**Kick-off: washdown servo motor for hired packing machines**

Our customer rents filling and packing machines to food plants by the season. Machines are moved, re-cabled by strangers, knocked in vans and hosed with caustic foam every night. A dead motor stops a hired line, so this is a premium product. Reliability outranks price. We need 3,000 a year.

**Performance**
- 14.1 N m lasting at standstill, 37.5 N m peak, 6,000 rpm at most.
- The existing drive supplies up to 480 V AC, 12.5 A lasting and 37.5 A peak. It reads a resolver or a digital encoder and has its own safe stop. No holding brake is needed.
- Belts pull sideways with 830 N at the middle of the shaft end. The bearings should last 15,000 hours under that pull, at 2,000 rpm on average.

**Fit**
- Flange to fit an IEC 60072 FF115 mount: pilot 95 j6 x 3, four M8 bolts on a 115 mm circle, against a metal machine plate.
- Plain shaft end 24 k6 x 50, with an M8 centre hole.
- The customer's cables have M23 x 1 plugs, eight-pole for power and twelve-pole for signals.
- Room: 250 mm behind the flange face, 120 mm wide, and 100 mm above the shaft axis before the plugs go on.
- At most 11 kg, so that one fitter can hold it in place.

**Surroundings and upkeep**
- IP67 with the cables fitted, in rooms up to 40 °C. Grease must be food-safe.
- The hire depot must be able to change a shaft seal or a damaged connector without disturbing the winding.

**Our works**

We build electric motors and have a small foundry. Our pressure die gives sound metal only in thin, even walls. Our winding machine feeds wire through a needle 2 mm wide, and there is no budget for another.

## Design

## What the belt, the hose and the drive ask for

Lengths are counted backward from the flange face.

- **Current:** 14.1 N m and 0.13 N m of seal drag from 12.5 A need 1.14 N m per ampere.
- **Belt pull:** it acts 25 mm in front of the flange. With bearing centres at 18 and 180 mm, the front bearing carries 830 × 205 / 162 = 1,050 N and the rear one 220 N.
- **Speed:** a 25 mm seal track runs at π × 0.025 × 100 = 7.9 m/s, with no oil.
- **Hire use:** water must be kept out at every joint. Seal and connectors must come off from outside.

## Long and slim, straight onto the shaft

| Choice | Taken | Rejected, and why |
|---|---|---|
| Drive | direct | A 3:1 gearbox cuts motor torque to 4.7 N m, but the motor must then turn at 18,000 rpm |
| Proportions | 128 mm of iron, 60 mm bore | Half the length needs √2 times the bore, 85 mm. With 19 mm of teeth and yoke each side, the stator alone is 123 mm, over the 120 allowed |
| Body | aluminium, nickel-plated and coated | The barrel's section, 2,300 mm² × 154 mm, gains 1.8 kg in stainless. That alone takes the motor from 9.5 to 11.3 kg, over the 11 allowed, and flange and end shield would add more |
| Stator | closed ring, needle-wound | Separate teeth hold more copper, but need another winding machine |
| Feedback | resolver | An encoder brings electronics into a hot, knocked housing |
| Front bearing | 6205, 14.0 kN | A 6005, 10.1 kN, lasts (10.1 / 1.050)³ = 890 million turns, 7,400 h |

The rear bearing starts at 173 mm, inside the winding head, which saves length. The resolver follows at 195 mm and the cover ends at 224.5 mm.

## Torque from a 59 mm rotor

Twelve teeth each carry one coil of 42 turns of 0.9 mm wire, round ten poles. The slot mouth is 2.5 mm and the lane between neighbouring coils 2.2 mm, so the 2 mm needle passes both. Potting fills the lanes afterwards.

The air gap is (60 − 59) / 2 = 0.5 mm. At 14.1 N m the rotor surface carries 14.1 / (2π × 0.0295² × 0.128) = 20 kPa.

The seal's drag sets the length. With 124 mm of iron the motor makes 1.13 N m per ampere, and 12.5 × 1.13 − 0.13 = 14.0 N m is 0.1 short. With 128 mm it makes 1.13 × 128 / 124 = 1.166 N m per ampere.

Forty NdFeB magnets are glued to a laminated core. At 6,000 rpm each 9.8 g magnet pulls outward with about 106 N, or 0.24 MPa over its 14 × 31.9 mm. Glass tape 0.5 mm thick backs up the glue. Peak torque reaches the shaft through a tab on each of 256 sheets, at about 10 N per tab.

Each phase has 0.34 ohm, so the winding gives off 3 × 12.5² × 0.34 = 159 W cold, and more when hot. The flange face stays unpainted, so that heat can leave through the machine plate.

## Holding the stator when the housing grows

The stator is 0.08 mm larger than its bore. Aluminium outgrows steel by about 9 × 10⁻⁶ per kelvin, so on 98 mm the grip is gone after a rise of about 90 K. The potting therefore runs down between eight ribs in the housing. At 37.5 N m each rib takes about 125 N on some 250 mm², or 0.5 MPa.

## Shaft and bearings

The critical notch is the 23.9 mm circlip groove. Bending there is 830 N × 35.6 mm / 1,340 mm³ = 22 MPa, and peak torsion 14 MPa. Together, with a notch factor of 4, they make 4 × √(22² + 3 × 14²) = 131 MPa, against a fatigue limit of about 240 MPa for 303 stainless.

The front bearing is held both ways. The rear one slides, pressed forward by a wave spring of 150 N, so the shaft can grow. An O-ring round its outer ring stops it from creeping.

The resolver's rotor sits under a nut and a flattened disc spring. The shaft outgrows the 16 mm rotor by about 0.008 mm when hot, and the spring takes that up.

## Keeping the hose out

A PTFE lip runs dry at 7.9 m/s, where a rubber lip would need oil. But it needs a hard track, and heat can't harden 303: a hard coat or sleeve must be added and agreed with the seal's maker. O-rings seal the shield, the cover and both connector bases, squeezed by 22 to 23 %. All outside screws end in blind holes outside the seals.

Knocks can chip the coat, and caustic attacks bare aluminium, including the flange face if foam creeps behind it. Housing, shield and cover are therefore plated all over with 0.025 mm of chemical nickel before they are coated. The sizes drawn are those after plating: bores are turned 0.05 mm wider, pilot and spigots 0.05 mm slimmer, and threads are cut with taps 4 × 0.025 = 0.1 mm oversize. If the nickel varies by a tenth either way, that takes 0.01 mm of the pilot's 0.022 mm tolerance.

A knock that breaks the nickel still lays aluminium open. Knocked samples must be tested in foam before the motor is released. The miss stays open: the edges need a stainless guard, which isn't in the model yet, or the customer must say whether chipped motors can be withdrawn.

## Pieces and how they are made

| Piece | Material | Process | What it asks of the shape |
|---|---|---|---|
| Housing, end shield | A356 | gravity die, turned, drilled, nickel-plated, coated | drafted cores, 1 mm stock on most machined faces |
| Rear cover | A380 | pressure die, turned, drilled, nickel-plated, coated | even walls of 3 to 4 mm |
| Stator and rotor laminations | M400-50A | progressive die | flat 0.5 mm sheets; 768,000 of each a year carry the tools |
| Slot liner | PPSU | extruded, cut | one constant section |
| End insulator | PPS-GF40 | injection moulded | draft, parting at the core face |
| Star board | FR4 | etched, routed | flat ring, 2 mm |
| Shaft | 303 stainless | turned, milled, ground | diameters that step down to both ends |
| Balance plate | C360 brass | turned | plain ring |
| Cleat | 304 stainless | stamped | flat |

The housing's corners are about 12 mm thick beside a 4 mm barrel wall. That rules out our pressure die for it.

Bought: bearings, magnets, resolver, shaft seal, springs, circlips, O-rings, thermistor, screws and the stainless M23 receptacles.

## Leads that never move

A ring-shaped board joins the coil ends. Three phase leads and two thermistor leads pass windows in the shield's web, 36 mm from the axis. An earth lead runs from its own screw in the shield. Each lead has 60 mm of slack, so a receptacle lifts off.

## Building it and opening it again

1. Weld the stator stack, insulate it and wind it.
2. Drop it into the housing at 140 °C, pot it and solder the board.
3. Build and balance the rotor, and press on the rear bearing.
4. Fit the front bearing and its circlip. Press the rotor in from behind, with a sleeve backing the inner ring so that no force crosses the balls.
5. Fit the shaft circlip, shield, resolver, earth and connectors.
6. Turn the resolver to zero and tighten its three cleats.
7. Press in the shaft seal, close the cover, test for leaks and coat.

At the depot the shaft seal comes out from the front. A connector comes off with four screws, and its contacts release with a tool.

## Check against the brief

| Target | Verdict |
|---|---|
| 14.1 N m lasting | not shown: 12.5 × 1.166 = 14.58, less 0.13 seal drag, is 14.45, but only if the winding bears 12.5 A; its temperature in a 40 °C room must be worked out; to be measured hot, with the winding temperature |
| 37.5 N m peak | to be tested: 37.5 × 1.166 = 44 before the iron saturates |
| 6,000 rpm on 480 V | to be tested: the winding makes 77.4 × 6 = 464 V cold, which leaves very little for torque; how much must be worked out from the inductance, and the customer asked what he needs there |
| 830 N, 15,000 h | met for fatigue by calculation: (14.0 / 1.050)³ = 2,370 million turns, 19,700 h; grease life to be tested |
| Flange, shaft end, plugs | met: pilot 95 × 3, four 9 mm holes on 115 mm; shaft 24.01 × 50 with M8; M23 x 1 with 8 and 12 contacts |
| 250 / 120 / 100 mm | met: 224.5 / 108 / 87 |
| 11 kg | met by estimate: about 9.5 kg |
| IP67, 40 °C room, nightly caustic foam, knocks in vans | foam missed wherever a knock breaks the nickel; the rest to be tested |
| Food-safe grease | met: specified for both bearings |
| Seal and connector service | met, but the coat over the connector screws must be cut and touched up |
| 3,000 a year | the processes suit it, but winding and foundry hours are still to be worked out; cost not costed |

Weak spots, accepted unless noted:
- Lasting torque falls with speed and relies on the machine plate for cooling.
- Thrust along the shaft shortens the front bearing's life.
- Socket heads outside hold water. This one is not settled: they need plugs, unless the customer's hygiene rules allow sockets.
- The potted winding cannot be repaired.

design.py (build123d, millimetres) builds the pieces and their assembly, and ends with product, the parts list, where each made piece names the folder of its shop programs. Its other words: bodies: what moves as one, the first standing still; joins: how the copies of a body hold; joints: a tree, each at 0 in the pose drawn; flexible: thin and springy; cables: drawn only; order: each copy with the way it comes from, and how far; show: about six seconds of the product at work; stands: false if it is held, hung or bolted down; mounted: what a wall, door or bench holds; in_place: wound, tied or threaded where it sits; yearly: how many are made in a year; spec: the ratings, loads, sizes and flows of such a product; drives: what moves each axis; tools: tool points with their payload. Part 1 of 2:

FILE: design.py
"""Washdown brushless servo motor, 108 mm frame, four stacks, with resolver: 14.1 N m, 6000 rpm, IP67.

The motor's pieces are drawn about its axis: z runs backward from the flange face, y is up.
"""
import math
from functools import cache

from build123d import *


# Flange: IEC 60072 FF115, pilot 95 j6
FRAME = 108
HALF = FRAME / 2
FLANGE_T, FLANGE_D, ROOT_R = 8.5, 140, 1.5
PILOT_D, PILOT_H = 95, 3
BOLT_CIRCLE, BOLT_HOLE = 115, 9
RECESS_MOUTH, RECESS_FLOOR = 67, 63
LEAD_IN = 0.5
EDGE_BREAK, BACK_DRAFT = 0.3, 0.2  # on the flange's cut edges; its back is cast so much thicker at the neck and thinner at the rim

# Body: four flats on a barrel
LENGTH, HOUSING_END = 224.5, 191.5
FLAT_W, FLAT_DRAFT, EDGE_R = 62, 2, 2
BARREL_R, NECK_R, NECK_END, RAMP = 53, 50, 33, 3
LUG_T, SIDE_FLAT_W, WAIST_R, WAIST_END = 4, 42, 50.5, 213.5
COVER_T, COVER_EDGE_R = 3, 1.5
SHIELD_END = LENGTH - COVER_T
STOCK, COVER_STOCK = 1, 0.6  # on cast faces that are machined

# Shaft end: IEC 60072, 24 k6 x 50, centre hole DIN 332 DS M8
SHAFT_D, SHAFT_L = 24.01, 50
CENTRE_MOUTH, CENTRE_BORE, CENTRE_BORE_L = 12, 8.4, 6
CENTRE_TAP, CENTRE_TAP_L, CENTRE_DRILL, CENTRE_DRILL_L = 8, 19, 6.8, 25

# Bearings 6205 and 6204 (bore, outside, width), on k5 journals in H7 seats
FRONT_BEARING, FRONT_BEARING_Z = (25, 52, 15), 10.5
REAR_BEARING, REAR_BEARING_Z = (20, 47, 14), 173
RING_T, BALL_D, BALLS = 4.3, 7.9, 9
FRONT_JOURNAL, REAR_JOURNAL = FRONT_BEARING[0] + 0.01, REAR_BEARING[0] + 0.01
FRONT_SEAT, REAR_SEAT = FRONT_BEARING[1] + 0.01, REAR_BEARING[1] + 0.02
FRONT_SHOULDER_Z, REAR_BEARING_END = FRONT_BEARING_Z + FRONT_BEARING[2], REAR_BEARING_Z + REAR_BEARING[2]
BORE_CLIP_T, BORE_GROOVE_D, BORE_GROOVE_W = 2, 55, 2.15  # DIN 472 for 52
BORE_GROOVE_Z = (FRONT_BEARING_Z - BORE_CLIP_T, FRONT_BEARING_Z - BORE_CLIP_T + BORE_GROOVE_W)
SHAFT_CLIP_T, SHAFT_GROOVE_D, SHAFT_GROOVE_W = 1.2, 23.9, 1.3  # DIN 471 for 25
SEAL_W, SEAL_MOUTH = 7, 31
SEAL_FIT, SEAL_TRACK = 0.3, FRONT_BEARING[0] - 0.05  # the bearing slides over the seal's track without marking it
LIP_D, LIP_Z, LIP_T, LIP_PRESS = 44, 3.5, 0.8, 0.2
WAVE_D, WAVE_BORE, WAVE_T, WAVE_H, WAVE_PRESS, WAVES = 46, 39, 0.5, 3, 0.2, 4

# Stator: 12 teeth, four stacks of 32
SHEET, STACKS, STACK_L, CORE_Z = 0.5, 4, 32, 40
CORE_L = STACKS * STACK_L
CORE_END, SHEETS = CORE_Z + CORE_L, round(CORE_L / SHEET)
STATOR_SEAT, SHRINK_FIT, STATOR_BORE = 98, 0.08, 60
TEETH, TOOTH_W, TOOTH_NECK, YOKE_R, TIP_R, SLOT_MOUTH = 12, 7.5, 32.5, 42.5, 31, 2.5
HALF_PITCH = 180 / TEETH
WELD_ANGLES, WELD_NOTCH_D = range(0, 360, 60), 2
PEGS, PEG_R, PEG_D, PEG_L, PEG_HOLE = 3, 44, 2.2, 2, 2.5
LINER_T, LINER_PROUD, LINER_LIP = 0.5, 1.5, 3.3
SLOT_R = 2 * LINER_T
SADDLE_H, SADDLE_R, INSULATOR_H, INSULATOR_D, FENCE_R, FENCE_W = 3, 1.5, 10, 91, 30.5, 12.4
MOULD_DRAFT = 1
COIL_IN, COIL_OUT, COIL_GAP, WIRE_D, COIL_LEAD = 33.1, 41.5, 2.3, 0.9, (40.5, 3.2)  # the gap between two coils is the winding needle's lane
COIL_OHMS, STALL_AMPS = 0.34, 12.5
POTTING_D, POTTING_BORE = 89, 60.2
BOARD_D, BOARD_BORE, BOARD_T, BOARD_Z = 93, 64, 2, CORE_END + INSULATOR_H
COIL_HOLE, PHASE_HOLE, PHASE_R, PHASE_ANGLES = 1.3, 1.9, 35.2, {"U": 105, "V": 120, "W": 135}
PTC_R, PTC_ANGLE, PTC_D, PTC_L, PTC_LEADS, PTC_HOLE = 37, 45, 3, 5, 1.2, 3.2

# Rotor: 10 poles
POLES, ROTOR_CORE_D, CORE_SEAT, CORE_FIT = 10, 52, 30, 0.05
MAGNET_D, MAGNET_W, MAGNET_GAP, BOND_LINE, BAND_T = 58, 14, 0.1, 0.1, 0.5
NIB_W, NIB_H, NIB_R = 1.8, 0.8, 0.3
KEYWAY_W, KEYWAY_DEPTH, TAB_PLAY, TAB_R, PLATE_T = 6, 2, 0.2, 0.6, 3
COLLAR_D, FRONT_ABUT_D, REAR_ABUT_D, ABUT_L, TAIL_D = 34, 31, 25, 4, 14
SEAT_START, SEAT_END = CORE_Z - PLATE_T, CORE_END + PLATE_T + 1

# Inside of the housing
FLOOR_Z, HUB_R, HUB_END, HUB_HOLE, ROOM_R = 3, 29, 28.5, 45, 46.3
RELIEF_W, RELIEF_DEPTH = 1.1, 0.3  # at the stator's shoulder
RIBS, RIB_T, RIB_TOP, CAST_R, CORE_DRAFT, BORE_DRAFT = 8, 3, 22, 1.6, 2, 0.7
SPIGOT_BORE, SPIGOT_L, SPIGOT_PLAY, SPIGOT_WALL = 99, 7, 0.08, 4.5
SHIELD_RING, SHIELD_GROOVE_D, SHIELD_GROOVE_W = (95, 2), 95.9, 2.65  # O-ring: bore, cord
LUG_SCREW = (50, 27.1)
DOWEL, DOWEL_D, DOWEL_L, DOWEL_SEAT, DOWEL_FIT, DOWEL_PLAY = (26.5, -49), 3, 10, 6, 0.02, 0.2  # clocks the end shield
DOWEL_HOLE_L = DOWEL_SEAT + 1

# Inside of the end shield and cover
WEB_Z, WEB_T, WEB_HOLE, REAR_HUB_R, SHIELD_ROOM_R = REAR_BEARING_END + WAVE_H, 4, 33, 27.5, 44.4
CREEP_RING, CREEP_GROOVE_D, CREEP_GROOVE_W = (46.5, 1.5), 49.4, 2  # keeps the floating ring from creeping round
CREEP_GROOVE_Z = REAR_BEARING_Z + (REAR_BEARING[2] - CREEP_GROOVE_W) / 2
REAR_HUB_Z, WEB_END = REAR_BEARING_Z - 0.5, WEB_Z + WEB_T
WINDOW_R, WINDOW_W, WINDOW_ANGLE, WINDOW_ARC, SHIELD_RIBS = 36, 11, 120, 32, 4
COVER_BORE, COVER_SPIGOT_L, COVER_WALL, COVER_RIBS = 91, 4.8, 4, 6
COVER_RING, COVER_GROOVE_D, COVER_GROOVE_W = (88, 1.5), 88.7, 2
COVER_SCREW = (48.7, 15.5)
EARTH_R, EARTH_ANGLE, EARTH_TURN, EARTH_TOP, EARTH_BOSS, EARTH_FACE = 35, 180, 70, 203, 9, 12
TERMINAL_T, TERMINAL_L, EARTH_WASHER = 0.8, 14, (4.3, 9, 0.5)

# Resolver, size 15
RESOLVER_D, RESOLVER_BODY, RESOLVER_L, RESOLVER_RIM, RESOLVER_Z = 36.8, 34, 16, 4, 195
RESOLVER_BORE, RESOLVER_ROTOR_D, RESOLVER_GAP, RESOLVER_PLAY = 9.5, 20, 0.3, 0.04
RESOLVER_END, BOSS_TOP, BOSS_R = RESOLVER_Z + RESOLVER_L, RESOLVER_Z + RESOLVER_RIM, 21.5
CLEATS, CLEAT_R, CLEAT_START, CLEAT_BOSS = 3, 23.5, 30, 10
CLEAT_D, CLEAT_FLAT, CLEAT_CORNER_R, CLEAT_T = 12.6, 4.8, 1.5, 2.5
HEEL_R, CLEAT_GAP = 26, 0.5  # each cleat bridges from its heel to the resolver's rim
THREAD_TOP = BOSS_TOP - CLEAT_GAP
TAIL_THREAD, TAIL_PITCH, TAIL_RELIEF_D, TAIL_RELIEF_W, SHAFT_END = 8, 1, 6.7, 2, 220.5
NUT_AF, NUT_H = 13, 8
RESOLVER_WASHER = (8.2, 16, 0.6)  # disc spring DIN 2093 B 16 (bore, outside, thickness), pressed flat

# Connectors: M23 x 1 flange receptacles, 25 square, holes 19.8 apart
CONNECTOR_Z, CONNECTOR_X = 205, 16
BASE_W, BASE_T, BASE_PITCH = 25, 2.5, 19.8
SHELL_D, SHELL_AF, SHELL_THREAD, SHELL_BORE = 25, 23, 23, 20
POWER_H, POWER_NUT_H, POWER_NOSE = 33, 18, 4.5
SIGNAL_H, SIGNAL_NUT_H, SIGNAL_NOSE = 23, 8, 1
THREAD_L, SHELL_RING = 7, (21, 1.5)
PORT_D, PORT_DEPTH, PORT_BORE, BASE_RING, BASE_GROOVE = 17, 19, 15, (19, 1.5), 1.15
PLUG_TAIL_D, PLUG_TAIL_L = PORT_D - 0.2, 2
POWER_FLOOR, SIGNAL_FLOOR, INSERT_T, PIN_L, CRIMP_L = 20, 11.5, 7, 10, 4

# Screws (diameter, length), with their clearance holes and thread pitches
LUG_BOLT, COVER_BOLT, BASE_BOLT, CLEAT_BOLT, EARTH_BOLT = (4, 12), (3, 10), (2.5, 8), (3, 8), (4, 8)
CLEARANCE = {2.5: 2.7, 3: 3.4, 4: 4.5}
PITCH = {2.5: 0.45, 3: 0.5, 4: 0.7, 8: 1.25}
COUNTERSINK_D = 6.72  # ISO 10642 M3
# Blind threads (diameter, tapped depth, drilled depth)
LUG_TAP, COVER_TAP, BASE_TAP, CLEAT_TAP, EARTH_TAP = (4, 9.5, 12), (3, 8, 10), (2.5, 6.3, 7.7), (3, 5.8, 7), (4, 8.5, 10.5)

ON_BASE = (Align.CENTER, Align.CENTER, Align.MIN)


def tan(degrees):
    return math.tan(math.radians(degrees))


def polar(r, degrees):
    return r * math.cos(math.radians(degrees)), r * math.sin(math.radians(degrees))


def turned(point, degrees):
    v = Vector(point).rotate(Axis.Z, degrees)
    return v.X, v.Y


def corners(x, y):
    return [(x, y), (-x, y), (-x, -y), (x, -y)]


LUG_HOLES, COVER_HOLES = corners(*LUG_SCREW), corners(*COVER_SCREW)
BOLT_HOLES = [polar(BOLT_CIRCLE / 2, 45 + 90 * k) for k in range(4)]
CLEAT_ANGLES = [CLEAT_START + 360 / CLEATS * k for k in range(CLEATS)]
CLEAT_HOLES = [polar(CLEAT_R, a) for a in CLEAT_ANGLES]
PEG_PLACES = [polar(PEG_R, 90 + 360 / PEGS * k) for k in range(PEGS)]
EARTH_HOLE = polar(EARTH_R, EARTH_ANGLE)
PORTS = [(-CONNECTOR_X, CONNECTOR_Z), (CONNECTOR_X, CONNECTOR_Z)]  # x, z: power, feedback
BASE_HOLES = [(x + u, z + v) for x, z in PORTS for u, v in corners(BASE_PITCH / 2, BASE_PITCH / 2)]
POWER_PINS = {"1": polar(4.6, 100), "2": polar(4.6, 315), "3": polar(4.6, 245), "4": polar(1.5, 175)}
SPARE_PINS = [polar(5.8, 0), polar(5.8, 40), polar(5.8, 155), polar(5.8, 195)]  # A to D
SIGNAL_PINS = {**{str(k + 1): polar(5.7, 40 * k + 140) for k in range(9)}, **{str(k + 10): polar(2, 120 * k) for k in range(3)}}


def rounded_outline(points):
    """A face through (x, y) corners; a third number rounds that corner."""
    with BuildSketch() as outline:
        with BuildLine():
            Polyline([p[:2] for p in points], close=True)
        make_face()
        for x, y, radius in (p for p in points if len(p) == 3):
            fillet(outline.vertices().sort_by_distance((x, y, 0))[0], radius)
    return outline.sketch


def half_section(points):
    """A face through (radius, z) corners, to revolve about z."""
    return Plane.XZ * rounded_outline(points)


def ring_section(bore, outside, start, end):
    return half_section([(bore / 2, start), (outside / 2, start), (outside / 2, end), (bore / 2, end)])


def tapped_section(d, tapped, drilled):
    """A blind tapped hole that runs down from z = 0, with its chamfer and the drill's point."""
    core = (d - PITCH[d]) / 2
    return half_section([(0, 0), (d / 2 + 0.2, 0), (d / 2, -0.2), (d / 2, -tapped), (core, -tapped), (core, -drilled), (0, -drilled - core * tan(20))])


def tapped_hole(size):
    with BuildPart(mode=Mode.PRIVATE) as hole:
        revolve(tapped_section(*size), Axis.Z)
    return hole.part


def dowel_hole(d, depth):
    with BuildPart(mode=Mode.PRIVATE) as hole:
        revolve(half_section([(0, 0), (d / 2 + 0.3, 0), (d / 2, -0.3), (d / 2, -depth), (0, -depth - d / 2 * tan(20))]), Axis.Z)
    return hole.part


def body_section(z, barrel_r, side_w=FLAT_W):
    """The body's outline at z: four flats with drafted flanks and rounded edges, on a barrel."""
    flare = HALF / 2 * tan(FLAT_DRAFT)
    with BuildSketch() as section:
        Circle(barrel_r)
        for angle, width in ((0, side_w), (90, FLAT_W), (180, side_w), (270, FLAT_W)):
            Polygon((HALF / 2, -width / 2 - flare), (HALF, -width / 2), (HALF, width / 2), (HALF / 2, width / 2 + flare), align=None, rotation=angle)
        fillet(section.vertices().filter_by(lambda v: math.hypot(v.X, v.Y) > barrel_r - 0.1), EDGE_R)
    return Plane.XY.offset(z) * section.sketch


# ---------------------------------------------------------------- castings
def pockets(z, inner_r, outer_r, ribs, depth):
    """Drafted, rounded pockets between ribs that run from a hub to a wall; they reach from z down by depth."""
    with BuildPart(mode=Mode.PRIVATE) as cores:
        with BuildSketch(Plane.XY.offset(z)) as mouths:
            Circle(outer_r)
            Circle(inner_r, mode=Mode.SUBTRACT)
            with PolarLocations(outer_r / 2, ribs):
                Rectangle(outer_r + 2, RIB_T, mode=Mode.SUBTRACT)
            fillet(mouths.vertices(), 2 * CAST_R)
        extrude(amount=-depth, taper=CORE_DRAFT)
        fillet(cores.edges().filter_by_position(Axis.Z, z - depth - 0.01, z - depth + 0.01), CAST_R)
    return cores.part


@cache
def housing_casting():
    bore_mouth = SPIGOT_BORE / 2 - 1.25 * STOCK
    bore_foot = bore_mouth - (HOUSING_END - CORE_Z) * tan(BORE_DRAFT)
    hub_foot, room_foot = HUB_R + (HUB_END - RIB_TOP) * tan(CORE_DRAFT), ROOM_R - (CORE_Z - RIB_TOP) * tan(1)
    seat_r, seat_floor, pilot_r = FRONT_SEAT / 2 - STOCK, FRONT_SHOULDER_Z - STOCK, PILOT_D / 2 + STOCK
    with BuildPart() as casting:
        # pilot and flange, with a drafted back and a rounded root
        revolve(half_section([(0, -PILOT_H - STOCK), (pilot_r, -PILOT_H - STOCK), (pilot_r + 0.3, -STOCK, CAST_R), (FLANGE_D / 2 + STOCK, -STOCK), (FLANGE_D / 2 + STOCK, FLANGE_T - BACK_DRAFT),
                              (NECK_R, FLANGE_T + BACK_DRAFT, ROOT_R), (NECK_R, FLANGE_T + 2 * ROOT_R), (0, FLANGE_T + 2 * ROOT_R)]), Axis.Z)
        Box(FRAME, FRAME, LENGTH, mode=Mode.INTERSECT)
        # neck for the bolt heads, ramp and barrel
        extrude(body_section(FLOOR_Z, NECK_R), NECK_END - FLOOR_Z, dir=(0, 0, 1))
        loft([body_section(NECK_END, NECK_R), body_section(NECK_END + RAMP, BARREL_R)], ruled=True)
        extrude(body_section(NECK_END + RAMP, BARREL_R), HOUSING_END + STOCK - NECK_END - RAMP, dir=(0, 0, 1))
        # stator room, bearing hub and its ribs
        revolve(half_section([(0, HUB_END), (HUB_R, HUB_END, 1), (hub_foot, RIB_TOP, CAST_R), (room_foot, RIB_TOP, CAST_R), (ROOM_R, CORE_Z + STOCK),
                              (bore_foot, CORE_Z + STOCK), (bore_mouth, HOUSING_END + STOCK), (0, HOUSING_END + STOCK)]), Axis.Z, mode=Mode.SUBTRACT)
        add(pockets(RIB_TOP, hub_foot + CAST_R + 0.2, room_foot - CAST_R - 0.2, RIBS, RIB_TOP - FLOOR_Z), mode=Mode.SUBTRACT)
        # cored recess and bearing seat
        revolve(half_section([(0, -PILOT_H - STOCK), (RECESS_MOUTH / 2 - STOCK, -PILOT_H - STOCK), (RECESS_FLOOR / 2 - STOCK, -STOCK, CAST_R), (seat_r, -STOCK), (seat_r - seat_floor * tan(CORE_DRAFT), seat_floor, CAST_R),
                              (HUB_HOLE / 2 - STOCK, seat_floor), (HUB_HOLE / 2 - 1.5 * STOCK, HUB_END), (0, HUB_END)]), Axis.Z, mode=Mode.SUBTRACT)
    return casting.part


# Turned profiles, as (radius, z)
PILOT_PROFILE = [(PILOT_D / 2 - LEAD_IN, -PILOT_H), (PILOT_D / 2, LEAD_IN - PILOT_H), (PILOT_D / 2, 0), (FLANGE_D / 2 - EDGE_BREAK, 0), (FLANGE_D / 2, EDGE_BREAK), (FLANGE_D / 2, FLANGE_T + 1)]
FRONT_BORE_PROFILE = [(RECESS_MOUTH / 2, -PILOT_H), (RECESS_FLOOR / 2, 0), (FRONT_SEAT / 2 + 0.4, 0), (FRONT_SEAT / 2, 1), (FRONT_SEAT / 2, FRONT_SHOULDER_Z), (HUB_HOLE / 2, FRONT_SHOULDER_Z), (HUB_HOLE / 2, HUB_END + 1)]
STATOR_BORE_PROFILE = [(SPIGOT_BORE / 2 + LEAD_IN, HOUSING_END), (SPIGOT_BORE / 2, HOUSING_END - 1.4), (SPIGOT_BORE / 2, CORE_END + 4), (STATOR_SEAT / 2, CORE_END + 2), (STATOR_SEAT / 2, CORE_Z), (ROOM_R - 0.5, CORE_Z)]


def back_break_z(r):
    """Where an edge break begins below the flange's drafted back, at radius r."""
    return FLANGE_T + BACK_DRAFT - 2 * BACK_DRAFT * (r - NECK_R) / (FLANGE_D / 2 + STOCK - NECK_R) - EDGE_BREAK


HOLE_BREAK_Z, CORNER_BREAK_Z, BREAK_RUN_OUT = back_break_z(BOLT_CIRCLE / 2), back_break_z(FLANGE_D / 2), 1


def bolt_hole():
    """Through the flange, with both mouths broken."""
    r, end = BOLT_HOLE / 2, HOLE_BREAK_Z + BREAK_RUN_OUT
    with BuildPart(mode=Mode.PRIVATE) as hole:
        revolve(half_section([(0, 0), (r + EDGE_BREAK, 0), (r, EDGE_BREAK), (r, HOLE_BREAK_Z), (r + BREAK_RUN_OUT, end), (0, end)]), Axis.Z)
    return hole.part


def make_housing():
    with BuildPart() as housing:
        add(housing_casting())
        # flange face, pilot and corners
        revolve(half_section([(0, -PILOT_H), *PILOT_PROFILE, (FRAME, FLANGE_T + 1), (FRAME, -2 * PILOT_H), (0, -2 * PILOT_H)]), Axis.Z, mode=Mode.SUBTRACT)
        # recess, seat of the seal and the front bearing, circlip groove
        revolve(half_section([(0, -PILOT_H), *FRONT_BORE_PROFILE, (0, HUB_END + 1)]), Axis.Z, mode=Mode.SUBTRACT)
        revolve(ring_section(HUB_HOLE, BORE_GROOVE_D, *BORE_GROOVE_Z), Axis.Z, mode=Mode.SUBTRACT)
        # rear face, spigot bore and stator seat
        revolve(half_section([(0, LENGTH), (FRAME, LENGTH), (FRAME, HOUSING_END), *STATOR_BORE_PROFILE, (0, CORE_Z)]), Axis.Z, mode=Mode.SUBTRACT)
        revolve(ring_section(STATOR_BORE, STATOR_SEAT + 2 * RELIEF_DEPTH, CORE_Z, CORE_Z + RELIEF_W), Axis.Z, mode=Mode.SUBTRACT)
        with Locations(*BOLT_HOLES):
            add(bolt_hole(), mode=Mode.SUBTRACT)
        # edge breaks along the four sides of the flange face and behind its corners
        chamfer(housing.edges().filter_by(GeomType.LINE).filter_by_position(Axis.Z, -0.01, 0.01).filter_by(lambda edge: edge.length > HALF), EDGE_BREAK)
        revolve(half_section([(FLANGE_D / 2 + BREAK_RUN_OUT, CORNER_BREAK_Z - BREAK_RUN_OUT), (FLANGE_D / 2 + BREAK_RUN_OUT, CORNER_BREAK_Z + BREAK_RUN_OUT),
                              (FLANGE_D / 2 - BREAK_RUN_OUT, CORNER_BREAK_Z + BREAK_RUN_OUT)]), Axis.Z, mode=Mode.SUBTRACT)
        with Locations(*[(x, y, HOUSING_END) for x, y in LUG_HOLES]):
            add(tapped_hole(LUG_TAP), mode=Mode.SUBTRACT)
        with Locations((*DOWEL, HOUSING_END)):
            add(dowel_hole(DOWEL_D - DOWEL_FIT, DOWEL_HOLE_L), mode=Mode.SUBTRACT)
    return housing.part


SPIGOT_Z, SPIGOT_R = HOUSING_END - SPIGOT_L, (SPIGOT_BORE - SPIGOT_PLAY) / 2
SHIELD_GROOVE_Z = HOUSING_END - 2 - SHIELD_GROOVE_W
COVER_SPIGOT_Z, COVER_SPIGOT_R = SHIELD_END - COVER_SPIGOT_L, (COVER_BORE - SPIGOT_PLAY) / 2
COVER_GROOVE_Z = SHIELD_END - 1.4 - COVER_GROOVE_W


def window_section(z):
    """Two arc slots for the leads, one under each connector."""
    with BuildSketch() as windows:
        for angle in (WINDOW_ANGLE, 180 - WINDOW_ANGLE):
            with BuildLine(mode=Mode.PRIVATE) as path:
                CenterArc((0, 0), WINDOW_R, angle - WINDOW_ARC / 2, WINDOW_ARC)
            SlotArc(path.wire(), WINDOW_W)
    return Plane.XY.offset(z) * windows.sketch


@cache
def shield_casting():
    front, back, lug_back = HOUSING_END - STOCK, SHIELD_END + STOCK, HOUSING_END + LUG_T
    room_foot = SHIELD_ROOM_R - (back - WEB_END) * tan(1.5)
    seat_r, resolver_r, hole_r = REAR_SEAT / 2 - STOCK, RESOLVER_D / 2 - STOCK, WEB_HOLE / 2 - STOCK
    with BuildPart() as casting:
        # lugs, waist, ramp and rim
        extrude(body_section(front, BARREL_R), lug_back - front, dir=(0, 0, 1))
        extrude(body_section(lug_back, WAIST_R, SIDE_FLAT_W), WAIST_END - lug_back, dir=(0, 0, 1))
        loft([body_section(WAIST_END, WAIST_R, SIDE_FLAT_W), body_section(WAIST_END + RAMP, BARREL_R, SIDE_FLAT_W)], ruled=True)
        extrude(body_section(WAIST_END + RAMP, BARREL_R, SIDE_FLAT_W), back - WAIST_END - RAMP, dir=(0, 0, 1))
        # stock under the connectors
        with BuildSketch(Plane.XZ.offset(-HALF - STOCK)):
            with Locations((0, CONNECTOR_Z)):
                RectangleRounded(2 * CONNECTOR_X + BASE_W - 1, BASE_W - 1, CAST_R)
        extrude(amount=1.5 * STOCK, taper=-30)
        # spigot, web and bearing hub
        revolve(half_section([(0, REAR_HUB_Z - STOCK), (REAR_HUB_R, REAR_HUB_Z - STOCK), (REAR_HUB_R + 0.6, WEB_Z, CAST_R), (SPIGOT_R - SPIGOT_WALL - 0.3, WEB_Z, CAST_R), (SPIGOT_R - SPIGOT_WALL, SPIGOT_Z - STOCK),
                              (SPIGOT_R + STOCK, SPIGOT_Z - STOCK), (SPIGOT_R + 1.5 * STOCK, front), (0, front)]), Axis.Z)
        with BuildSketch(Plane.XY.offset(SPIGOT_Z + 1)):
            with PolarLocations((REAR_HUB_R + SPIGOT_R - SPIGOT_WALL) / 2, SHIELD_RIBS):
                Rectangle(SPIGOT_R - SPIGOT_WALL - REAR_HUB_R + 2, RIB_T)
        extrude(amount=WEB_Z - SPIGOT_Z, taper=-2 * CORE_DRAFT)
        # room for the resolver and the leads
        revolve(half_section([(0, BOSS_TOP + STOCK), (BOSS_R, BOSS_TOP + STOCK), (BOSS_R + 0.5, WEB_END, CAST_R), (room_foot, WEB_END, CAST_R), (SHIELD_ROOM_R, back), (0, back)]), Axis.Z, mode=Mode.SUBTRACT)
        # bosses for the cleats and the earth screw
        for places, d, top in ((CLEAT_HOLES, CLEAT_BOSS, BOSS_TOP + STOCK), ([EARTH_HOLE], EARTH_BOSS, EARTH_TOP + STOCK)):
            with BuildSketch(Plane.XY.offset(top)):
                with Locations(*places):
                    Circle(d / 2)
            extrude(amount=WEB_END - top - 1, taper=-2 * CORE_DRAFT)
        # cored seats of the bearing and the resolver
        revolve(half_section([(0, REAR_HUB_Z - STOCK), (seat_r, REAR_HUB_Z - STOCK), (seat_r - 0.7, WEB_Z - STOCK, CAST_R), (hole_r - 0.5, WEB_Z - STOCK), (hole_r, RESOLVER_Z + STOCK),
                              (resolver_r - 0.3, RESOLVER_Z + STOCK), (resolver_r, BOSS_TOP + STOCK), (0, BOSS_TOP + STOCK)]), Axis.Z, mode=Mode.SUBTRACT)
        extrude(window_section(WEB_END), -WEB_T, dir=(0, 0, 1), taper=2 * CORE_DRAFT, mode=Mode.SUBTRACT)
    return casting.part


SPIGOT_PROFILE = [(SPIGOT_R - LEAD_IN, SPIGOT_Z), (SPIGOT_R, SPIGOT_Z + 1), (SPIGOT_R, HOUSING_END)]
REAR_SEAT_PROFILE = [(REAR_SEAT / 2 + LEAD_IN, REAR_HUB_Z), (REAR_SEAT / 2, REAR_HUB_Z + LEAD_IN), (REAR_SEAT / 2, WEB_Z), (WEB_HOLE / 2, WEB_Z), (WEB_HOLE / 2, RESOLVER_Z + 1)]
COVER_BORE_PROFILE = [(COVER_BORE / 2 + 0.4, SHIELD_END), (COVER_BORE / 2, SHIELD_END - 1), (COVER_BORE / 2, COVER_SPIGOT_Z - 0.3), (SHIELD_ROOM_R - 1, COVER_SPIGOT_Z - 1.3)]
RESOLVER_SEAT_R = (RESOLVER_D + RESOLVER_PLAY) / 2
RESOLVER_SEAT_PROFILE = [(HEEL_R, BOSS_TOP), (HEEL_R, THREAD_TOP), (RESOLVER_SEAT_R + 0.3, THREAD_TOP), (RESOLVER_SEAT_R, THREAD_TOP - 0.3), (RESOLVER_SEAT_R, RESOLVER_Z), (WEB_HOLE / 2 - 1, RESOLVER_Z)]
BOSS_FACE_R = CLEAT_R + CLEAT_BOSS / 2 + 1


def make_end_shield():
    clear_r = (REAR_HUB_R + SPIGOT_R) / 2
    with BuildPart() as shield:
        add(shield_casting())
        # front: hub face, spigot with its O-ring groove, joint face, bearing seat
        revolve(half_section([(0, CORE_END), (0, REAR_HUB_Z), (clear_r, REAR_HUB_Z), (clear_r, SPIGOT_Z), *SPIGOT_PROFILE, (FRAME, HOUSING_END), (FRAME, CORE_END)]), Axis.Z, mode=Mode.SUBTRACT)
        revolve(ring_section(SHIELD_GROOVE_D, FRAME, SHIELD_GROOVE_Z, SHIELD_GROOVE_Z + SHIELD_GROOVE_W), Axis.Z, mode=Mode.SUBTRACT)
        revolve(half_section([(0, REAR_HUB_Z), *REAR_SEAT_PROFILE, (0, RESOLVER_Z + 1)]), Axis.Z, mode=Mode.SUBTRACT)
        revolve(ring_section(WEB_HOLE, CREEP_GROOVE_D, CREEP_GROOVE_Z, CREEP_GROOVE_Z + CREEP_GROOVE_W), Axis.Z, mode=Mode.SUBTRACT)
        # back: joint face, bore for the cover, resolver seat
        revolve(half_section([(0, LENGTH), (FRAME, LENGTH), (FRAME, SHIELD_END), *COVER_BORE_PROFILE, (0, COVER_SPIGOT_Z - 1.3)]), Axis.Z, mode=Mode.SUBTRACT)
        revolve(half_section([(0, BOSS_TOP + 2), (BOSS_FACE_R, BOSS_TOP + 2), (BOSS_FACE_R, BOSS_TOP), *RESOLVER_SEAT_PROFILE, (0, RESOLVER_Z)]), Axis.Z, mode=Mode.SUBTRACT)
        with Locations((*EARTH_HOLE, EARTH_TOP)):
            Cylinder(EARTH_FACE / 2, 2 * STOCK, align=ON_BASE, mode=Mode.SUBTRACT)
        with BuildSketch(Plane.XY.offset(HOUSING_END)):
            with Locations(*LUG_HOLES):
                Circle(CLEARANCE[LUG_BOLT[0]] / 2)
        extrude(amount=LUG_T, mode=Mode.SUBTRACT)
        for places, z, size in ((COVER_HOLES, SHIELD_END, COVER_TAP), (CLEAT_HOLES, THREAD_TOP, CLEAT_TAP), ([EARTH_HOLE], EARTH_TOP, EARTH_TAP)):
            with Locations(*[(x, y, z) for x, y in places]):
                add(tapped_hole(size), mode=Mode.SUBTRACT)
        with Locations(Location((*DOWEL, HOUSING_END), (180, 0, 0))):
            add(dowel_hole(DOWEL_D + DOWEL_PLAY, DOWEL_HOLE_L), mode=Mode.SUBTRACT)
        # top: a milled face for the O-rings, a port and four threads for each connector
        split(bisect_by=Plane.XZ.offset(-HALF), keep=Keep.TOP)
        with Locations(*[Location((x, HALF, z), (-90, 0, 0)) for x, z in PORTS]):
            CounterSinkHole(PORT_D / 2, PORT_D / 2 + 0.3, PORT_DEPTH, 90)
        with Locations(*[Location((x, HALF, z), (-90, 0, 0)) for x, z in BASE_HOLES]):
            add(tapped_hole(BASE_TAP), mode=Mode.SUBTRACT)
    return shield.part


@cache
def cover_casting():
    inner_r = COVER_SPIGOT_R - COVER_WALL
    with BuildPart() as casting:
        extrude(body_section(SHIELD_END - COVER_STOCK, BARREL_R, SIDE_FLAT_W), COVER_T + COVER_STOCK, dir=(0, 0, 1))
        fillet(casting.edges().group_by(Axis.Z)[-1], COVER_EDGE_R)
        # spigot and a shallow room with ribs
        revolve(half_section([(0, COVER_SPIGOT_Z - COVER_STOCK), (COVER_SPIGOT_R + COVER_STOCK, COVER_SPIGOT_Z - COVER_STOCK), (COVER_SPIGOT_R + 1.5 * COVER_STOCK, SHIELD_END - COVER_STOCK), (0, SHIELD_END - COVER_STOCK)]), Axis.Z)
        revolve(half_section([(0, COVER_SPIGOT_Z - COVER_STOCK), (inner_r, COVER_SPIGOT_Z - COVER_STOCK), (inner_r - 0.5, SHIELD_END, 1.5), (0, SHIELD_END)]), Axis.Z, mode=Mode.SUBTRACT)
        with BuildSketch(Plane.XY.offset(SHIELD_END - 2)):
            with PolarLocations((inner_r + TAIL_D) / 2, COVER_RIBS):
                Rectangle(inner_r - TAIL_D + 2, 2)
        extrude(amount=2.5, taper=-10)
    return casting.part


COVER_PROFILE = [(COVER_SPIGOT_R - 0.4, COVER_SPIGOT_Z), (COVER_SPIGOT_R, COVER_SPIGOT_Z + 0.7), (COVER_SPIGOT_R, SHIELD_END)]


def make_rear_cover():
    with BuildPart() as cover:
        add(cover_casting())
        revolve(half_section([(0, BOSS_TOP), (0, COVER_SPIGOT_Z), *COVER_PROFILE, (FRAME, SHIELD_END), (FRAME, BOSS_TOP)]), Axis.Z, mode=Mode.SUBTRACT)
        revolve(ring_section(COVER_GROOVE_D, FRAME, COVER_GROOVE_Z, COVER_GROOVE_Z + COVER_GROOVE_W), Axis.Z, mode=Mode.SUBTRACT)
        with Locations(*[(x, y, LENGTH) for x, y in COVER_HOLES]):
            CounterSinkHole(CLEARANCE[COVER_BOLT[0]] / 2, COUNTERSINK_D / 2, COVER_T, 90)
    return cover.part


# ---------------------------------------------------------------- stator
def slot_side():
    """One side of a slot that lies along x, from its mouth to the middle of its bottom."""
    return [(TIP_R, -SLOT_MOUTH / 2), turned((TOOTH_NECK, TOOTH_W / 2), -HALF_PITCH), turned((YOKE_R, TOOTH_W / 2), -HALF_PITCH), (YOKE_R / math.cos(math.radians(HALF_PITCH)), 0)]


def slot_corners():
    """The slot's outline, open into the bore."""
    tip, neck, root, bottom = slot_side()
    side = [(STATOR_BORE / 2 - 1, tip[1]), tip, (*neck, SLOT_R), (*root, SLOT_R)]
    return [*side, (*bottom, SLOT_R), *[(x, -y, *r) for x, y, *r in reversed(side)]]


def slot_section(slot):
    with BuildSketch() as slots:
        with PolarLocations(0, TEETH, HALF_PITCH):
            add(slot)
    return slots.sketch


def stator_section():
    with BuildSketch() as section:
        Circle((STATOR_SEAT + SHRINK_FIT) / 2)
        Circle(STATOR_BORE / 2, mode=Mode.SUBTRACT)
        add(slot_section(rounded_outline(slot_corners())), mode=Mode.SUBTRACT)
        with Locations(*[polar(STATOR_SEAT / 2, angle) for angle in WELD_ANGLES]):
            Circle(WELD_NOTCH_D / 2, mode=Mode.SUBTRACT)
        with Locations(*PEG_PLACES):
            Circle(PEG_HOLE / 2, mode=Mode.SUBTRACT)
    return section.sketch


def make_stator_lamination():
    with BuildPart() as lamination:
        extrude(stator_section(), SHEET, dir=(0, 0, 1))
    return lamination.part


def liner_path():
    """The corners of the slot liner's outer face, from lip to lip."""
    tip, neck, root, bottom = map(Vector, slot_side())
    lip = neck + (tip - neck).normalized() * LINER_LIP
    side = [(p.X, p.Y) for p in (lip, neck, root)]
    return [*side, (bottom.X, 0), *[(x, -y) for x, y in reversed(side)]]


def liner_section():
    with BuildSketch() as section:
        with BuildLine():
            FilletPolyline(liner_path(), radius=SLOT_R)
            offset(amount=LINER_T, side=Side.LEFT)
        make_face()
    return section.sketch


@cache
def make_slot_liner():
    with BuildPart() as liner:
        extrude(Plane.XY.offset(-LINER_PROUD) * liner_section(), CORE_L + 2 * LINER_PROUD, dir=(0, 0, 1))
    return liner.part


@cache
def make_end_insulator():
    """A ring on the yoke, a saddle and a fence on each tooth; pegs below, posts for the board above."""
    half = TOOTH_W / 2 - 0.05
    with BuildPart() as insulator:
        with BuildSketch():
            Circle(INSULATOR_D / 2)
        extrude(amount=INSULATOR_H, taper=MOULD_DRAFT)
        with BuildSketch():
            RegularPolygon(YOKE_R, TEETH, major_radius=False, rotation=HALF_PITCH)
        extrude(amount=INSULATOR_H, taper=-MOULD_DRAFT, mode=Mode.SUBTRACT)
        with BuildPart(mode=Mode.PRIVATE) as tooth:
            with BuildSketch(Plane.YZ.offset(TOOTH_NECK - 0.5)):
                add(rounded_outline([(-half, 0), (half, 0), (half - 0.05, SADDLE_H, SADDLE_R), (0.05 - half, SADDLE_H, SADDLE_R)]))
            extrude(amount=YOKE_R - TOOTH_NECK + 1)
            with BuildSketch():
                Polygon((FENCE_R - 2, -FENCE_W / 2), (FENCE_R + 0.2, -FENCE_W / 2), (TOOTH_NECK, -half), (TOOTH_NECK, half), (FENCE_R + 0.2, FENCE_W / 2), (FENCE_R - 2, FENCE_W / 2), align=None)
                Circle(FENCE_R, mode=Mode.SUBTRACT)
            extrude(amount=INSULATOR_H - 2, taper=MOULD_DRAFT)
        with PolarLocations(0, TEETH):
            add(tooth.part)
        for z, length in ((0, -PEG_L), (INSULATOR_H, BOARD_T)):
            with BuildSketch(Plane.XY.offset(z)):
                with Locations(*PEG_PLACES):
                    Circle(PEG_D / 2)
            extrude(amount=length, taper=3)
    return insulator.part


COIL_EYE = (TOOTH_W + 2 * LINER_T, CORE_L + 2 * SADDLE_H)


def coil_envelope():
    """The outside of 42 turns of 0.9 wire round the tooth that lies along x, with both ends of the wire."""
    width, length = COIL_EYE
    with BuildPart(mode=Mode.PRIVATE) as envelope:
        for r in (COIL_IN, COIL_OUT):
            build = r * tan(HALF_PITCH) - (width + COIL_GAP) / 2
            with BuildSketch(Plane.YZ.offset(r)):
                with Locations((0, CORE_L / 2)):
                    RectangleRounded(width + 2 * build, length + 2 * build, SADDLE_R + build)
        loft(ruled=True)
        with BuildSketch(Plane.XY.offset(CORE_L + SADDLE_H + 1)):
            with Locations((COIL_LEAD[0], COIL_LEAD[1]), (COIL_LEAD[0], -COIL_LEAD[1])):
                Circle(WIRE_D / 2)
        extrude(amount=INSULATOR_H - SADDLE_H + BOARD_T)
    return envelope.part


@cache
def make_coil():
    with BuildPart() as coil:
        add(coil_envelope())
        with BuildSketch(Plane.YZ):
            with Locations((0, CORE_L / 2)):
                RectangleRounded(*COIL_EYE, SADDLE_R)
        extrude(amount=YOKE_R, mode=Mode.SUBTRACT)
    return coil.part


@cache
def make_thermistor():
    with BuildPart() as thermistor:
        with Locations((0, 0, -PTC_L - 0.5)):
            Cylinder(PTC_D / 2, PTC_L, align=ON_BASE)
        fillet(thermistor.edges().sort_by(Axis.Z)[0], PTC_D / 3)
        with BuildSketch(Plane.XY.offset(-0.5)):
            with GridLocations(PTC_LEADS, 0, 2, 1):
                Circle(WIRE_D / 2)
        extrude(amount=BOARD_T + 1.5)
    return thermistor.part


TOOTH_PLACES = [Location((0, 0, CORE_Z), (0, 0, 2 * HALF_PITCH * k)) for k in range(TEETH)]
SLOT_PLACES = [place * Rot(0, 0, HALF_PITCH) for place in TOOTH_PLACES]
INSULATOR_PLACES = [Location((0, 0, CORE_Z), (0, 180, 0)), Location((0, 0, CORE_END))]
THERMISTOR_PLACE = Location((*polar(PTC_R, PTC_ANGLE), BOARD_Z), (0, 0, PTC_ANGLE))
COIL_ENDS = [[turned((COIL_LEAD[0], side * COIL_LEAD[1]), 2 * HALF_PITCH * k) for side in (-1, 1)] for k in range(TEETH)]


def make_potting():
    """Poured in the housing round a mandrel. It sets between the ribs, and so keys the stator when heat eases the shrink fit."""
    parts = ((TOOTH_PLACES, coil_envelope()), (INSULATOR_PLACES, make_end_insulator()), ([THERMISTOR_PLACE], make_thermistor()))
    with BuildPart() as potting:
        revolve(half_section([(HUB_R - 1, FLOOR_Z - 1), (ROOM_R + 1, FLOOR_Z - 1), (ROOM_R + 1, CORE_Z), (POTTING_D / 2, CORE_Z), (POTTING_D / 2, BOARD_Z),
                              (POTTING_BORE / 2, BOARD_Z), (POTTING_BORE / 2, HUB_END - 2), (HUB_R - 1, HUB_END - 2)]), Axis.Z)
        add(housing_casting(), mode=Mode.SUBTRACT)
        with BuildSketch(Plane.XY.offset(CORE_Z - LINER_PROUD)):
            Circle(STATOR_SEAT / 2)
            add(slot_section(rounded_outline(slot_corners()) - liner_section()), mode=Mode.SUBTRACT)
        extrude(amount=CORE_L + 2 * LINER_PROUD, mode=Mode.SUBTRACT)
        for places, part in parts:
            with Locations(*places):
                add(part, mode=Mode.SUBTRACT)
    return potting.part


def make_star_board():
    with BuildPart() as board:
        with BuildSketch():
            Circle(BOARD_D / 2)
            Circle(BOARD_BORE / 2, mode=Mode.SUBTRACT)
            for places, d in (([p for pair in COIL_ENDS for p in pair], COIL_HOLE), ([polar(PHASE_R, a) for a in PHASE_ANGLES.values()], PHASE_HOLE), ([polar(PTC_R, PTC_ANGLE)], PTC_HOLE)):
                with Locations(*places):
                    Circle(d / 2, mode=Mode.SUBTRACT)
            with Locations(*PEG_PLACES):
                Circle(PEG_HOLE / 2, mode=Mode.SUBTRACT)
        extrude(amount=BOARD_T)
    return board.part


# ---------------------------------------------------------------- rotor
SEAT_R, TAIL_R = (CORE_SEAT + CORE_FIT) / 2, (RESOLVER_BORE - RESOLVER_PLAY) / 2
RELIEF_Z = RESOLVER_END - TAIL_RELIEF_W
KEYWAY_FLOOR, KEYWAY_Z = CORE_SEAT / 2 - KEYWAY_DEPTH, SEAT_START + KEYWAY_W / 2 + 0.2
SHAFT_GROOVE_Z = FRONT_BEARING_Z - SHAFT_CLIP_T
SHAFT_FRONT = [(SHAFT_D / 2 - LEAD_IN, -SHAFT_L), (SHAFT_D / 2, LEAD_IN - SHAFT_L), (SHAFT_D / 2, 0), (SEAL_TRACK / 2 - 0.15, 0), (SEAL_TRACK / 2, 0.5), (SEAL_TRACK / 2, SHAFT_GROOVE_Z),
               (FRONT_JOURNAL / 2, FRONT_BEARING_Z), (FRONT_JOURNAL / 2, FRONT_SHOULDER_Z), (FRONT_ABUT_D / 2, FRONT_SHOULDER_Z), (FRONT_ABUT_D / 2, FRONT_SHOULDER_Z + ABUT_L), (COLLAR_D / 2, FRONT_SHOULDER_Z + ABUT_L + 1.5), (COLLAR_D / 2, SEAT_START)]
SHAFT_REAR = [(TAIL_THREAD / 2 - 0.7, SHAFT_END), (TAIL_THREAD / 2, SHAFT_END - 0.7), (TAIL_THREAD / 2, RELIEF_Z), (TAIL_R - 0.3, RELIEF_Z), (TAIL_R, RELIEF_Z - 0.5), (TAIL_R, RESOLVER_Z),
              (TAIL_D / 2, RESOLVER_Z), (TAIL_D / 2, REAR_BEARING_END + 1), (REAR_JOURNAL / 2 - 0.4, REAR_BEARING_END + 1), (REAR_JOURNAL / 2, REAR_BEARING_END), (REAR_JOURNAL / 2, REAR_BEARING_Z),
              (REAR_ABUT_D / 2, REAR_BEARING_Z), (REAR_ABUT_D / 2, SEAT_END), (SEAT_R - 0.4, SEAT_END), (SEAT_R, SEAT_END - 1), (SEAT_R, SEAT_START)]
CENTRE_HOLE = [(CENTRE_MOUTH / 2, 0), (CENTRE_BORE / 2, (CENTRE_MOUTH - CENTRE_BORE) / 2 / tan(30)), (CENTRE_BORE / 2, CENTRE_BORE_L), (CENTRE_TAP / 2, CENTRE_BORE_L + 0.1), (CENTRE_TAP / 2, CENTRE_TAP_L),
               (CENTRE_DRILL / 2, CENTRE_TAP_L), (CENTRE_DRILL / 2, CENTRE_DRILL_L), (0, CENTRE_DRILL_L + CENTRE_DRILL / 2 * tan(20))]
TAIL_CENTRE_D = 4


def make_shaft():
    with BuildPart() as shaft:
        revolve(half_section([(0, -SHAFT_L), *SHAFT_FRONT, *reversed(SHAFT_REAR), (0, SHAFT_END)]), Axis.Z)
        revolve(half_section([(0, -SHAFT_L), *[(r, depth - SHAFT_L) for r, depth in CENTRE_HOLE]]), Axis.Z, mode=Mode.SUBTRACT)
        # rear centre, circlip groove, thread relief and the keyway for the laminations' tabs
        revolve(half_section([(0, SHAFT_END), (TAIL_CENTRE_D / 2, SHAFT_END), (0, SHAFT_END - TAIL_CENTRE_D / 2 / tan(30))]), Axis.Z, mode=Mode.SUBTRACT)
        revolve(ring_section(SHAFT_GROOVE_D, COLLAR_D, SHAFT_GROOVE_Z, SHAFT_GROOVE_Z + SHAFT_GROOVE_W), Axis.Z, mode=Mode.SUBTRACT)
        revolve(ring_section(TAIL_RELIEF_D, COLLAR_D, RELIEF_Z, RELIEF_Z + TAIL_RELIEF_W), Axis.Z, mode=Mode.SUBTRACT)
        with BuildSketch(Plane.XZ.offset(-KEYWAY_FLOOR)):
            SlotCenterPoint((0, CORE_END), (0, KEYWAY_Z), KEYWAY_W)
        extrude(amount=-2 * KEYWAY_DEPTH, mode=Mode.SUBTRACT)
    return shaft.part


def rotor_rim():
    """The core's outline: a nib between each two magnets."""
    with BuildSketch() as rim:
        Circle(ROTOR_CORE_D / 2)
        with PolarLocations(ROTOR_CORE_D / 2, POLES, 180 / POLES):
            RectangleRounded(2 * NIB_H, NIB_W, NIB_R)
    return rim.sketch


def make_rotor_lamination():
    with BuildPart() as lamination:
        with BuildSketch():
            add(rotor_rim())
            Circle(CORE_SEAT / 2, mode=Mode.SUBTRACT)
            with Locations((0, CORE_SEAT / 2)):
                RectangleRounded(KEYWAY_W - TAB_PLAY, 2 * (KEYWAY_DEPTH - TAB_PLAY), TAB_R)
        extrude(amount=SHEET)
    return lamination.part


def magnet_section():
    with BuildSketch() as section:
        Circle(MAGNET_D / 2)
        Circle(ROTOR_CORE_D / 2 + BOND_LINE, mode=Mode.SUBTRACT)
        Rectangle(MAGNET_D, MAGNET_W, align=(Align.MIN, Align.CENTER), mode=Mode.INTERSECT)
    return section.sketch


def make_magnet():
    with BuildPart() as magnet:
        extrude(magnet_section(), STACK_L - MAGNET_GAP, dir=(0, 0, 1))
    return magnet.part


def make_magnet_bed():
    """The adhesive under the magnets and in the gaps between them; it bonds them to every lamination."""
    with BuildPart() as bed:
        with BuildSketch():
            Circle(MAGNET_D / 2 - 1)
            add(rotor_rim(), mode=Mode.SUBTRACT)
            with PolarLocations(0, POLES):
                add(magnet_section(), mode=Mode.SUBTRACT)
        extrude(amount=CORE_L)
    return bed.part


def make_rotor_band():
    with BuildPart() as band:
        revolve(ring_section(MAGNET_D, MAGNET_D + 2 * BAND_T, 0, CORE_L), Axis.Z)
    return band.part


def make_balance_plate():
    with BuildPart() as plate:
        revolve(ring_section(CORE_SEAT, MAGNET_D, 0, PLATE_T), Axis.Z)
        chamfer(plate.edges().filter_by(GeomType.CIRCLE).group_by(Axis.Z)[-1], LEAD_IN)
    return plate.part


def make_cleat():
    """Tightened to 0.4 N m; a half turn brings its flat to the resolver and frees it."""
    with BuildPart() as cleat:
        with BuildSketch() as outline:
            Circle(CLEAT_D / 2)
            with Locations((CLEAT_FLAT, 0)):
                Rectangle(CLEAT_D, CLEAT_D, align=(Align.MIN, Align.CENTER), mode=Mode.SUBTRACT)
            fillet(outline.vertices().filter_by_position(Axis.X, 0, CLEAT_D), CLEAT_CORNER_R)
            Circle(CLEARANCE[CLEAT_BOLT[0]] / 2, mode=Mode.SUBTRACT)
        extrude(amount=CLEAT_T)
    return cleat.part


# ---------------------------------------------------------------- bought parts
def make_ring(bore, outside, width, edge=0.0):
    with BuildPart() as ring:
        revolve(ring_section(bore, outside, 0, width), Axis.Z)
        if edge:
            chamfer(ring.edges().filter_by(GeomType.CIRCLE), edge)
    return ring.part


def make_inner_ring(bore, outside, width):
    with BuildPart() as ring:
        add(make_ring(bore, bore + 2 * RING_T, width, 0.6))
        with Locations((0, 0, width / 2)):
            Torus((bore + outside) / 4, BALL_D / 2 + 0.02, mode=Mode.SUBTRACT)
    return ring.part


def make_outer_ring(bore, outside, width):
    """With its two seals and its balls."""
    land, lip = outside / 2 - RING_T, bore / 2 + RING_T + 0.3
    with BuildPart() as ring:
        revolve(half_section([(land, 0), (outside / 2, 0, 1), (outside / 2, width, 1), (land, width)]), Axis.Z)
        for z in (0.5, width - 1.5):
            revolve(ring_section(2 * lip, 2 * land, z, z + 1), Axis.Z)
        with Locations((0, 0, width / 2)):
            with PolarLocations((bore + outside) / 4, BALLS, 20):
                Sphere(BALL_D / 2)
    return ring.part


def make_circlip(groove_d, width, thickness, inward):
    """DIN 472 (inward = 1) or DIN 471 (inward = -1), as it sits in its groove."""
    free_r, eye_r = groove_d / 2 - inward * width * 0.75, groove_d / 2 - inward * width * 0.8
    with BuildPart() as clip:
        with BuildSketch():
            outer, inner = ((groove_d / 2, 0), (free_r, width / 4)) if inward > 0 else ((free_r, -width / 4), (groove_d / 2, 0))
            with Locations((0, outer[1])):
                Circle(outer[0])
            with Locations((0, inner[1])):
                Circle(inner[0], mode=Mode.SUBTRACT)
            eyes = [(side * width * 1.2, math.sqrt(eye_r**2 - (width * 1.2) ** 2)) for side in (-1, 1)]
            with Locations(*eyes):
                Circle(width * 0.7)
                Circle(width * 0.3, mode=Mode.SUBTRACT)
            Rectangle(width * 1.2, groove_d, align=(Align.CENTER, Align.MIN), mode=Mode.SUBTRACT)
        extrude(amount=thickness)
    return clip.part

def make_wave_spring():
    """Drawn WAVE_PRESS higher at each side than its room."""
    swing = (WAVE_H - WAVE_T) / 2 + WAVE_PRESS
    with BuildPart() as spring:
        for k in range(8 * WAVES + 1):
            angle = 352 * k / (8 * WAVES)
            with BuildSketch(Plane.XZ.rotated((0, 0, angle))):
                with Locations(((WAVE_D + WAVE_BORE) / 4, WAVE_H / 2 + swing * math.sin(math.radians(WAVES * angle)))):
                    Rectangle((WAVE_D - WAVE_BORE) / 2, WAVE_T)
        loft()
    return spring.part


def make_seal_case():
    outside, mouth = (FRONT_BEARING[1] + SEAL_FIT) / 2, SEAL_MOUTH / 2
    with BuildPart() as case:
        revolve(half_section([(mouth, 0, 0.3), (outside, 0, 0.5), (outside, SEAL_W - 1), (outside - 0.4, SEAL_W), (outside - 2, SEAL_W), (outside - 2, LIP_Z + 2 * LIP_T), (mouth + 1, LIP_Z + 2 * LIP_T),
                              (mouth + 1, LIP_Z + LIP_T), (LIP_D / 2, LIP_Z + LIP_T), (LIP_D / 2, LIP_Z), (mouth, LIP_Z)]), Axis.Z)
    return case.part


def make_seal_lip():
    """Clamped in the case, it curls outward against the spray, and is drawn LIP_PRESS into the shaft."""
    bore = SEAL_TRACK / 2 - LIP_PRESS
    with BuildPart() as lip:
        revolve(half_section([(LIP_D / 2, LIP_Z), (LIP_D / 2, LIP_Z + LIP_T), (bore, LIP_Z + LIP_T, 1.5 * LIP_T), (bore, LIP_T), (bore + LIP_T, LIP_T), (bore + LIP_T, LIP_Z, LIP_T / 2)]), Axis.Z)
    return lip.part


def make_o_ring(bore, cord):
    with BuildPart() as ring:
        Torus((bore + cord) / 2, cord / 2)
    return ring.part


def make_resolver_stator():
    bore = RESOLVER_ROTOR_D / 2 + RESOLVER_GAP
    with BuildPart() as stator:
        revolve(half_section([(bore, 0), (RESOLVER_D / 2 - LEAD_IN, 0), (RESOLVER_D / 2, LEAD_IN), (RESOLVER_D / 2, RESOLVER_RIM), (RESOLVER_BODY / 2, RESOLVER_RIM), (RESOLVER_BODY / 2, RESOLVER_L, LEAD_IN), (bore, RESOLVER_L)]), Axis.Z)
    return stator.part


def make_earth_terminal():
    with BuildPart() as terminal:
        with BuildSketch():
            Circle(4)
            Rectangle(TERMINAL_L - 1, 3, align=(Align.MIN, Align.CENTER))
            Circle(2.15, mode=Mode.SUBTRACT)
        extrude(amount=TERMINAL_T)
        with BuildSketch(Plane.YZ.offset(TERMINAL_L)):
            with Locations((0, 1.7)):
                Circle(1.8)
        extrude(amount=-6)
    return terminal.part


def make_connector_base():
    """The receptacle's flange, with the groove for its O-ring."""
    with BuildPart() as base:
        with BuildSketch():
            RectangleRounded(BASE_W, BASE_W, (BASE_W - BASE_PITCH) / 2)
        extrude(amount=BASE_T)
        fillet(base.edges().group_by(Axis.Z)[-1], 0.3)
        revolve(ring_section(BASE_RING[0] - 0.5, BASE_RING[0] + 3.5, 0, BASE_GROOVE), Axis.Z, mode=Mode.SUBTRACT)
        Hole(PLUG_TAIL_D / 2 - 0.01)
        with GridLocations(BASE_PITCH, BASE_PITCH, 2, 2):
            Hole(CLEARANCE[BASE_BOLT[0]] / 2)
    return base.part


def make_shell(height, nut_h, nose, floor):
    """Spanner flats, an O-ring groove and the M23 x 1 thread for the cable's plug; its tail goes through the base into the port."""
    r, top, groove_r = SHELL_THREAD / 2, height - nose, SHELL_RING[0] / 2
    tail = [(PORT_BORE / 2, -PLUG_TAIL_L), (PLUG_TAIL_D / 2, -PLUG_TAIL_L, 0.3), (PLUG_TAIL_D / 2, BASE_T)]
    thread = [p for k in range(THREAD_L, 0, -1) for p in ((r - 0.4, top - k, 0.3), (r + 0.05, top - k + 0.5, 0.3))]
    with BuildPart() as shell:
        revolve(half_section([*tail, (SHELL_D / 2, BASE_T), (SHELL_D / 2, nut_h - 0.3), (r, nut_h + 0.7), (groove_r, nut_h + 0.7), (groove_r, nut_h + 2.5), (r, nut_h + 2.5), (r, top - THREAD_L - 0.45, 0.3), *thread,
                              (r - 0.4, top, 0.3), (r - 0.4, height, 0.4), (SHELL_BORE / 2, height), (SHELL_BORE / 2, floor + 0.5), (SHELL_BORE / 2 - 1, floor), (SHELL_BORE / 2 - 1, floor - INSERT_T), (PORT_BORE / 2, floor - INSERT_T)]), Axis.Z)
        Box(SHELL_AF + 0.1, SHELL_AF + 0.1, 2 * height, rotation=(0, 0, 45), mode=Mode.INTERSECT)
    return shell.part


def make_insert(floor, sleeve_top, pins):
    """Carries the contacts, given as (place, diameter); its rib keys the plug."""
    r = SHELL_BORE / 2
    sleeve = [(r - 1, floor), (r, floor + 0.5), (r, sleeve_top), (r - 0.8, sleeve_top), (r - 0.8, floor + 1), (r - 1.8, floor)] if sleeve_top else [(r - 1, floor)]
    with BuildPart() as insert:
        revolve(half_section([(0, floor - INSERT_T), (r - 1, floor - INSERT_T), *sleeve, (0, floor)]), Axis.Z)
        with Locations((0, 1.7 - r, floor - 1)):
            Box(2, 1, PIN_L - 2, align=ON_BASE)
        for place, d in pins:
            with Locations((*place, floor)):
                Hole(d / 2, INSERT_T)
    return insert.part


def make_contact(d):
    """z = 0 is the insert's face; the crimp barrel hangs below the insert."""
    barrel = d / 2 + 0.4
    with BuildPart() as contact:
        revolve(half_section([(0, -INSERT_T - CRIMP_L), (barrel, -INSERT_T - CRIMP_L), (barrel, -INSERT_T), (d / 2, -INSERT_T), (d / 2, PIN_L, 0.4 * d), (0, PIN_L)]), Axis.Z)
    return contact.part


def make_screw(d, length, form="cap"):
    """A cap (ISO 4762), button (ISO 7380) or countersunk (ISO 10642) socket screw."""
    head, key = {("cap", 2.5): (4.5, 2), ("cap", 3): (5.5, 2.5), ("cap", 4): (7, 3), ("button", 4): (7.6, 2.5), ("countersunk", 3): (COUNTERSINK_D, 2)}[form, d]
    tip = [(0, -length), (0.38 * d, -length), (d / 2, 0.12 * d - length)]
    crown = {"cap": [(d / 2, 0), (head / 2, 0), (head / 2, d, 0.1 * d), (0, d)],
             "button": [(d / 2, 0), (head / 2, 0), (head / 2, 0.08 * d), (0.7 * d, 0.45 * d, 0.75 * d), (0.4 * d, 0.55 * d), (0, 0.55 * d)],
             "countersunk": [(d / 2, (d - head) / 2), (head / 2, 0), (0, 0)]}[form]
    with BuildPart() as screw:
        revolve(half_section([*tip, *crown]), Axis.Z)
        with BuildSketch(Plane.XY.offset(crown[-1][1])):
            RegularPolygon(key / 2, 6, major_radius=False)
        extrude(amount=-0.45 * d, mode=Mode.SUBTRACT)
    return screw.part


def make_dowel():
    with BuildPart() as dowel:
        Cylinder(DOWEL_D / 2, DOWEL_L, align=ON_BASE)
        chamfer(dowel.edges().filter_by(GeomType.CIRCLE), 0.3)
    return dowel.part


def make_nut():
    """DIN 980 V: the cone on top is pinched, and locks on the thread."""
    r = NUT_AF / 2
    with BuildPart() as nut:
        with BuildSketch():
            RegularPolygon(r, 6, major_radius=False)
        extrude(amount=NUT_H)
        revolve(half_section([(TAIL_THREAD / 2, 0), (r - 0.1, 0), (r + 1.1, 0.8), (r + 1.1, NUT_H - 2.5), (r - 1.5, NUT_H), (TAIL_THREAD / 2, NUT_H)]), Axis.Z, mode=Mode.INTERSECT)
    return nut.part


# ---------------------------------------------------------------- assembly
MOTOR = Pos(0, 0, HALF) * Location(Plane.YZ)  # the flange face at x = 0, the shaft toward -x
POWER, SIGNAL = (Pos(z, x, FRAME) for x, z in PORTS)
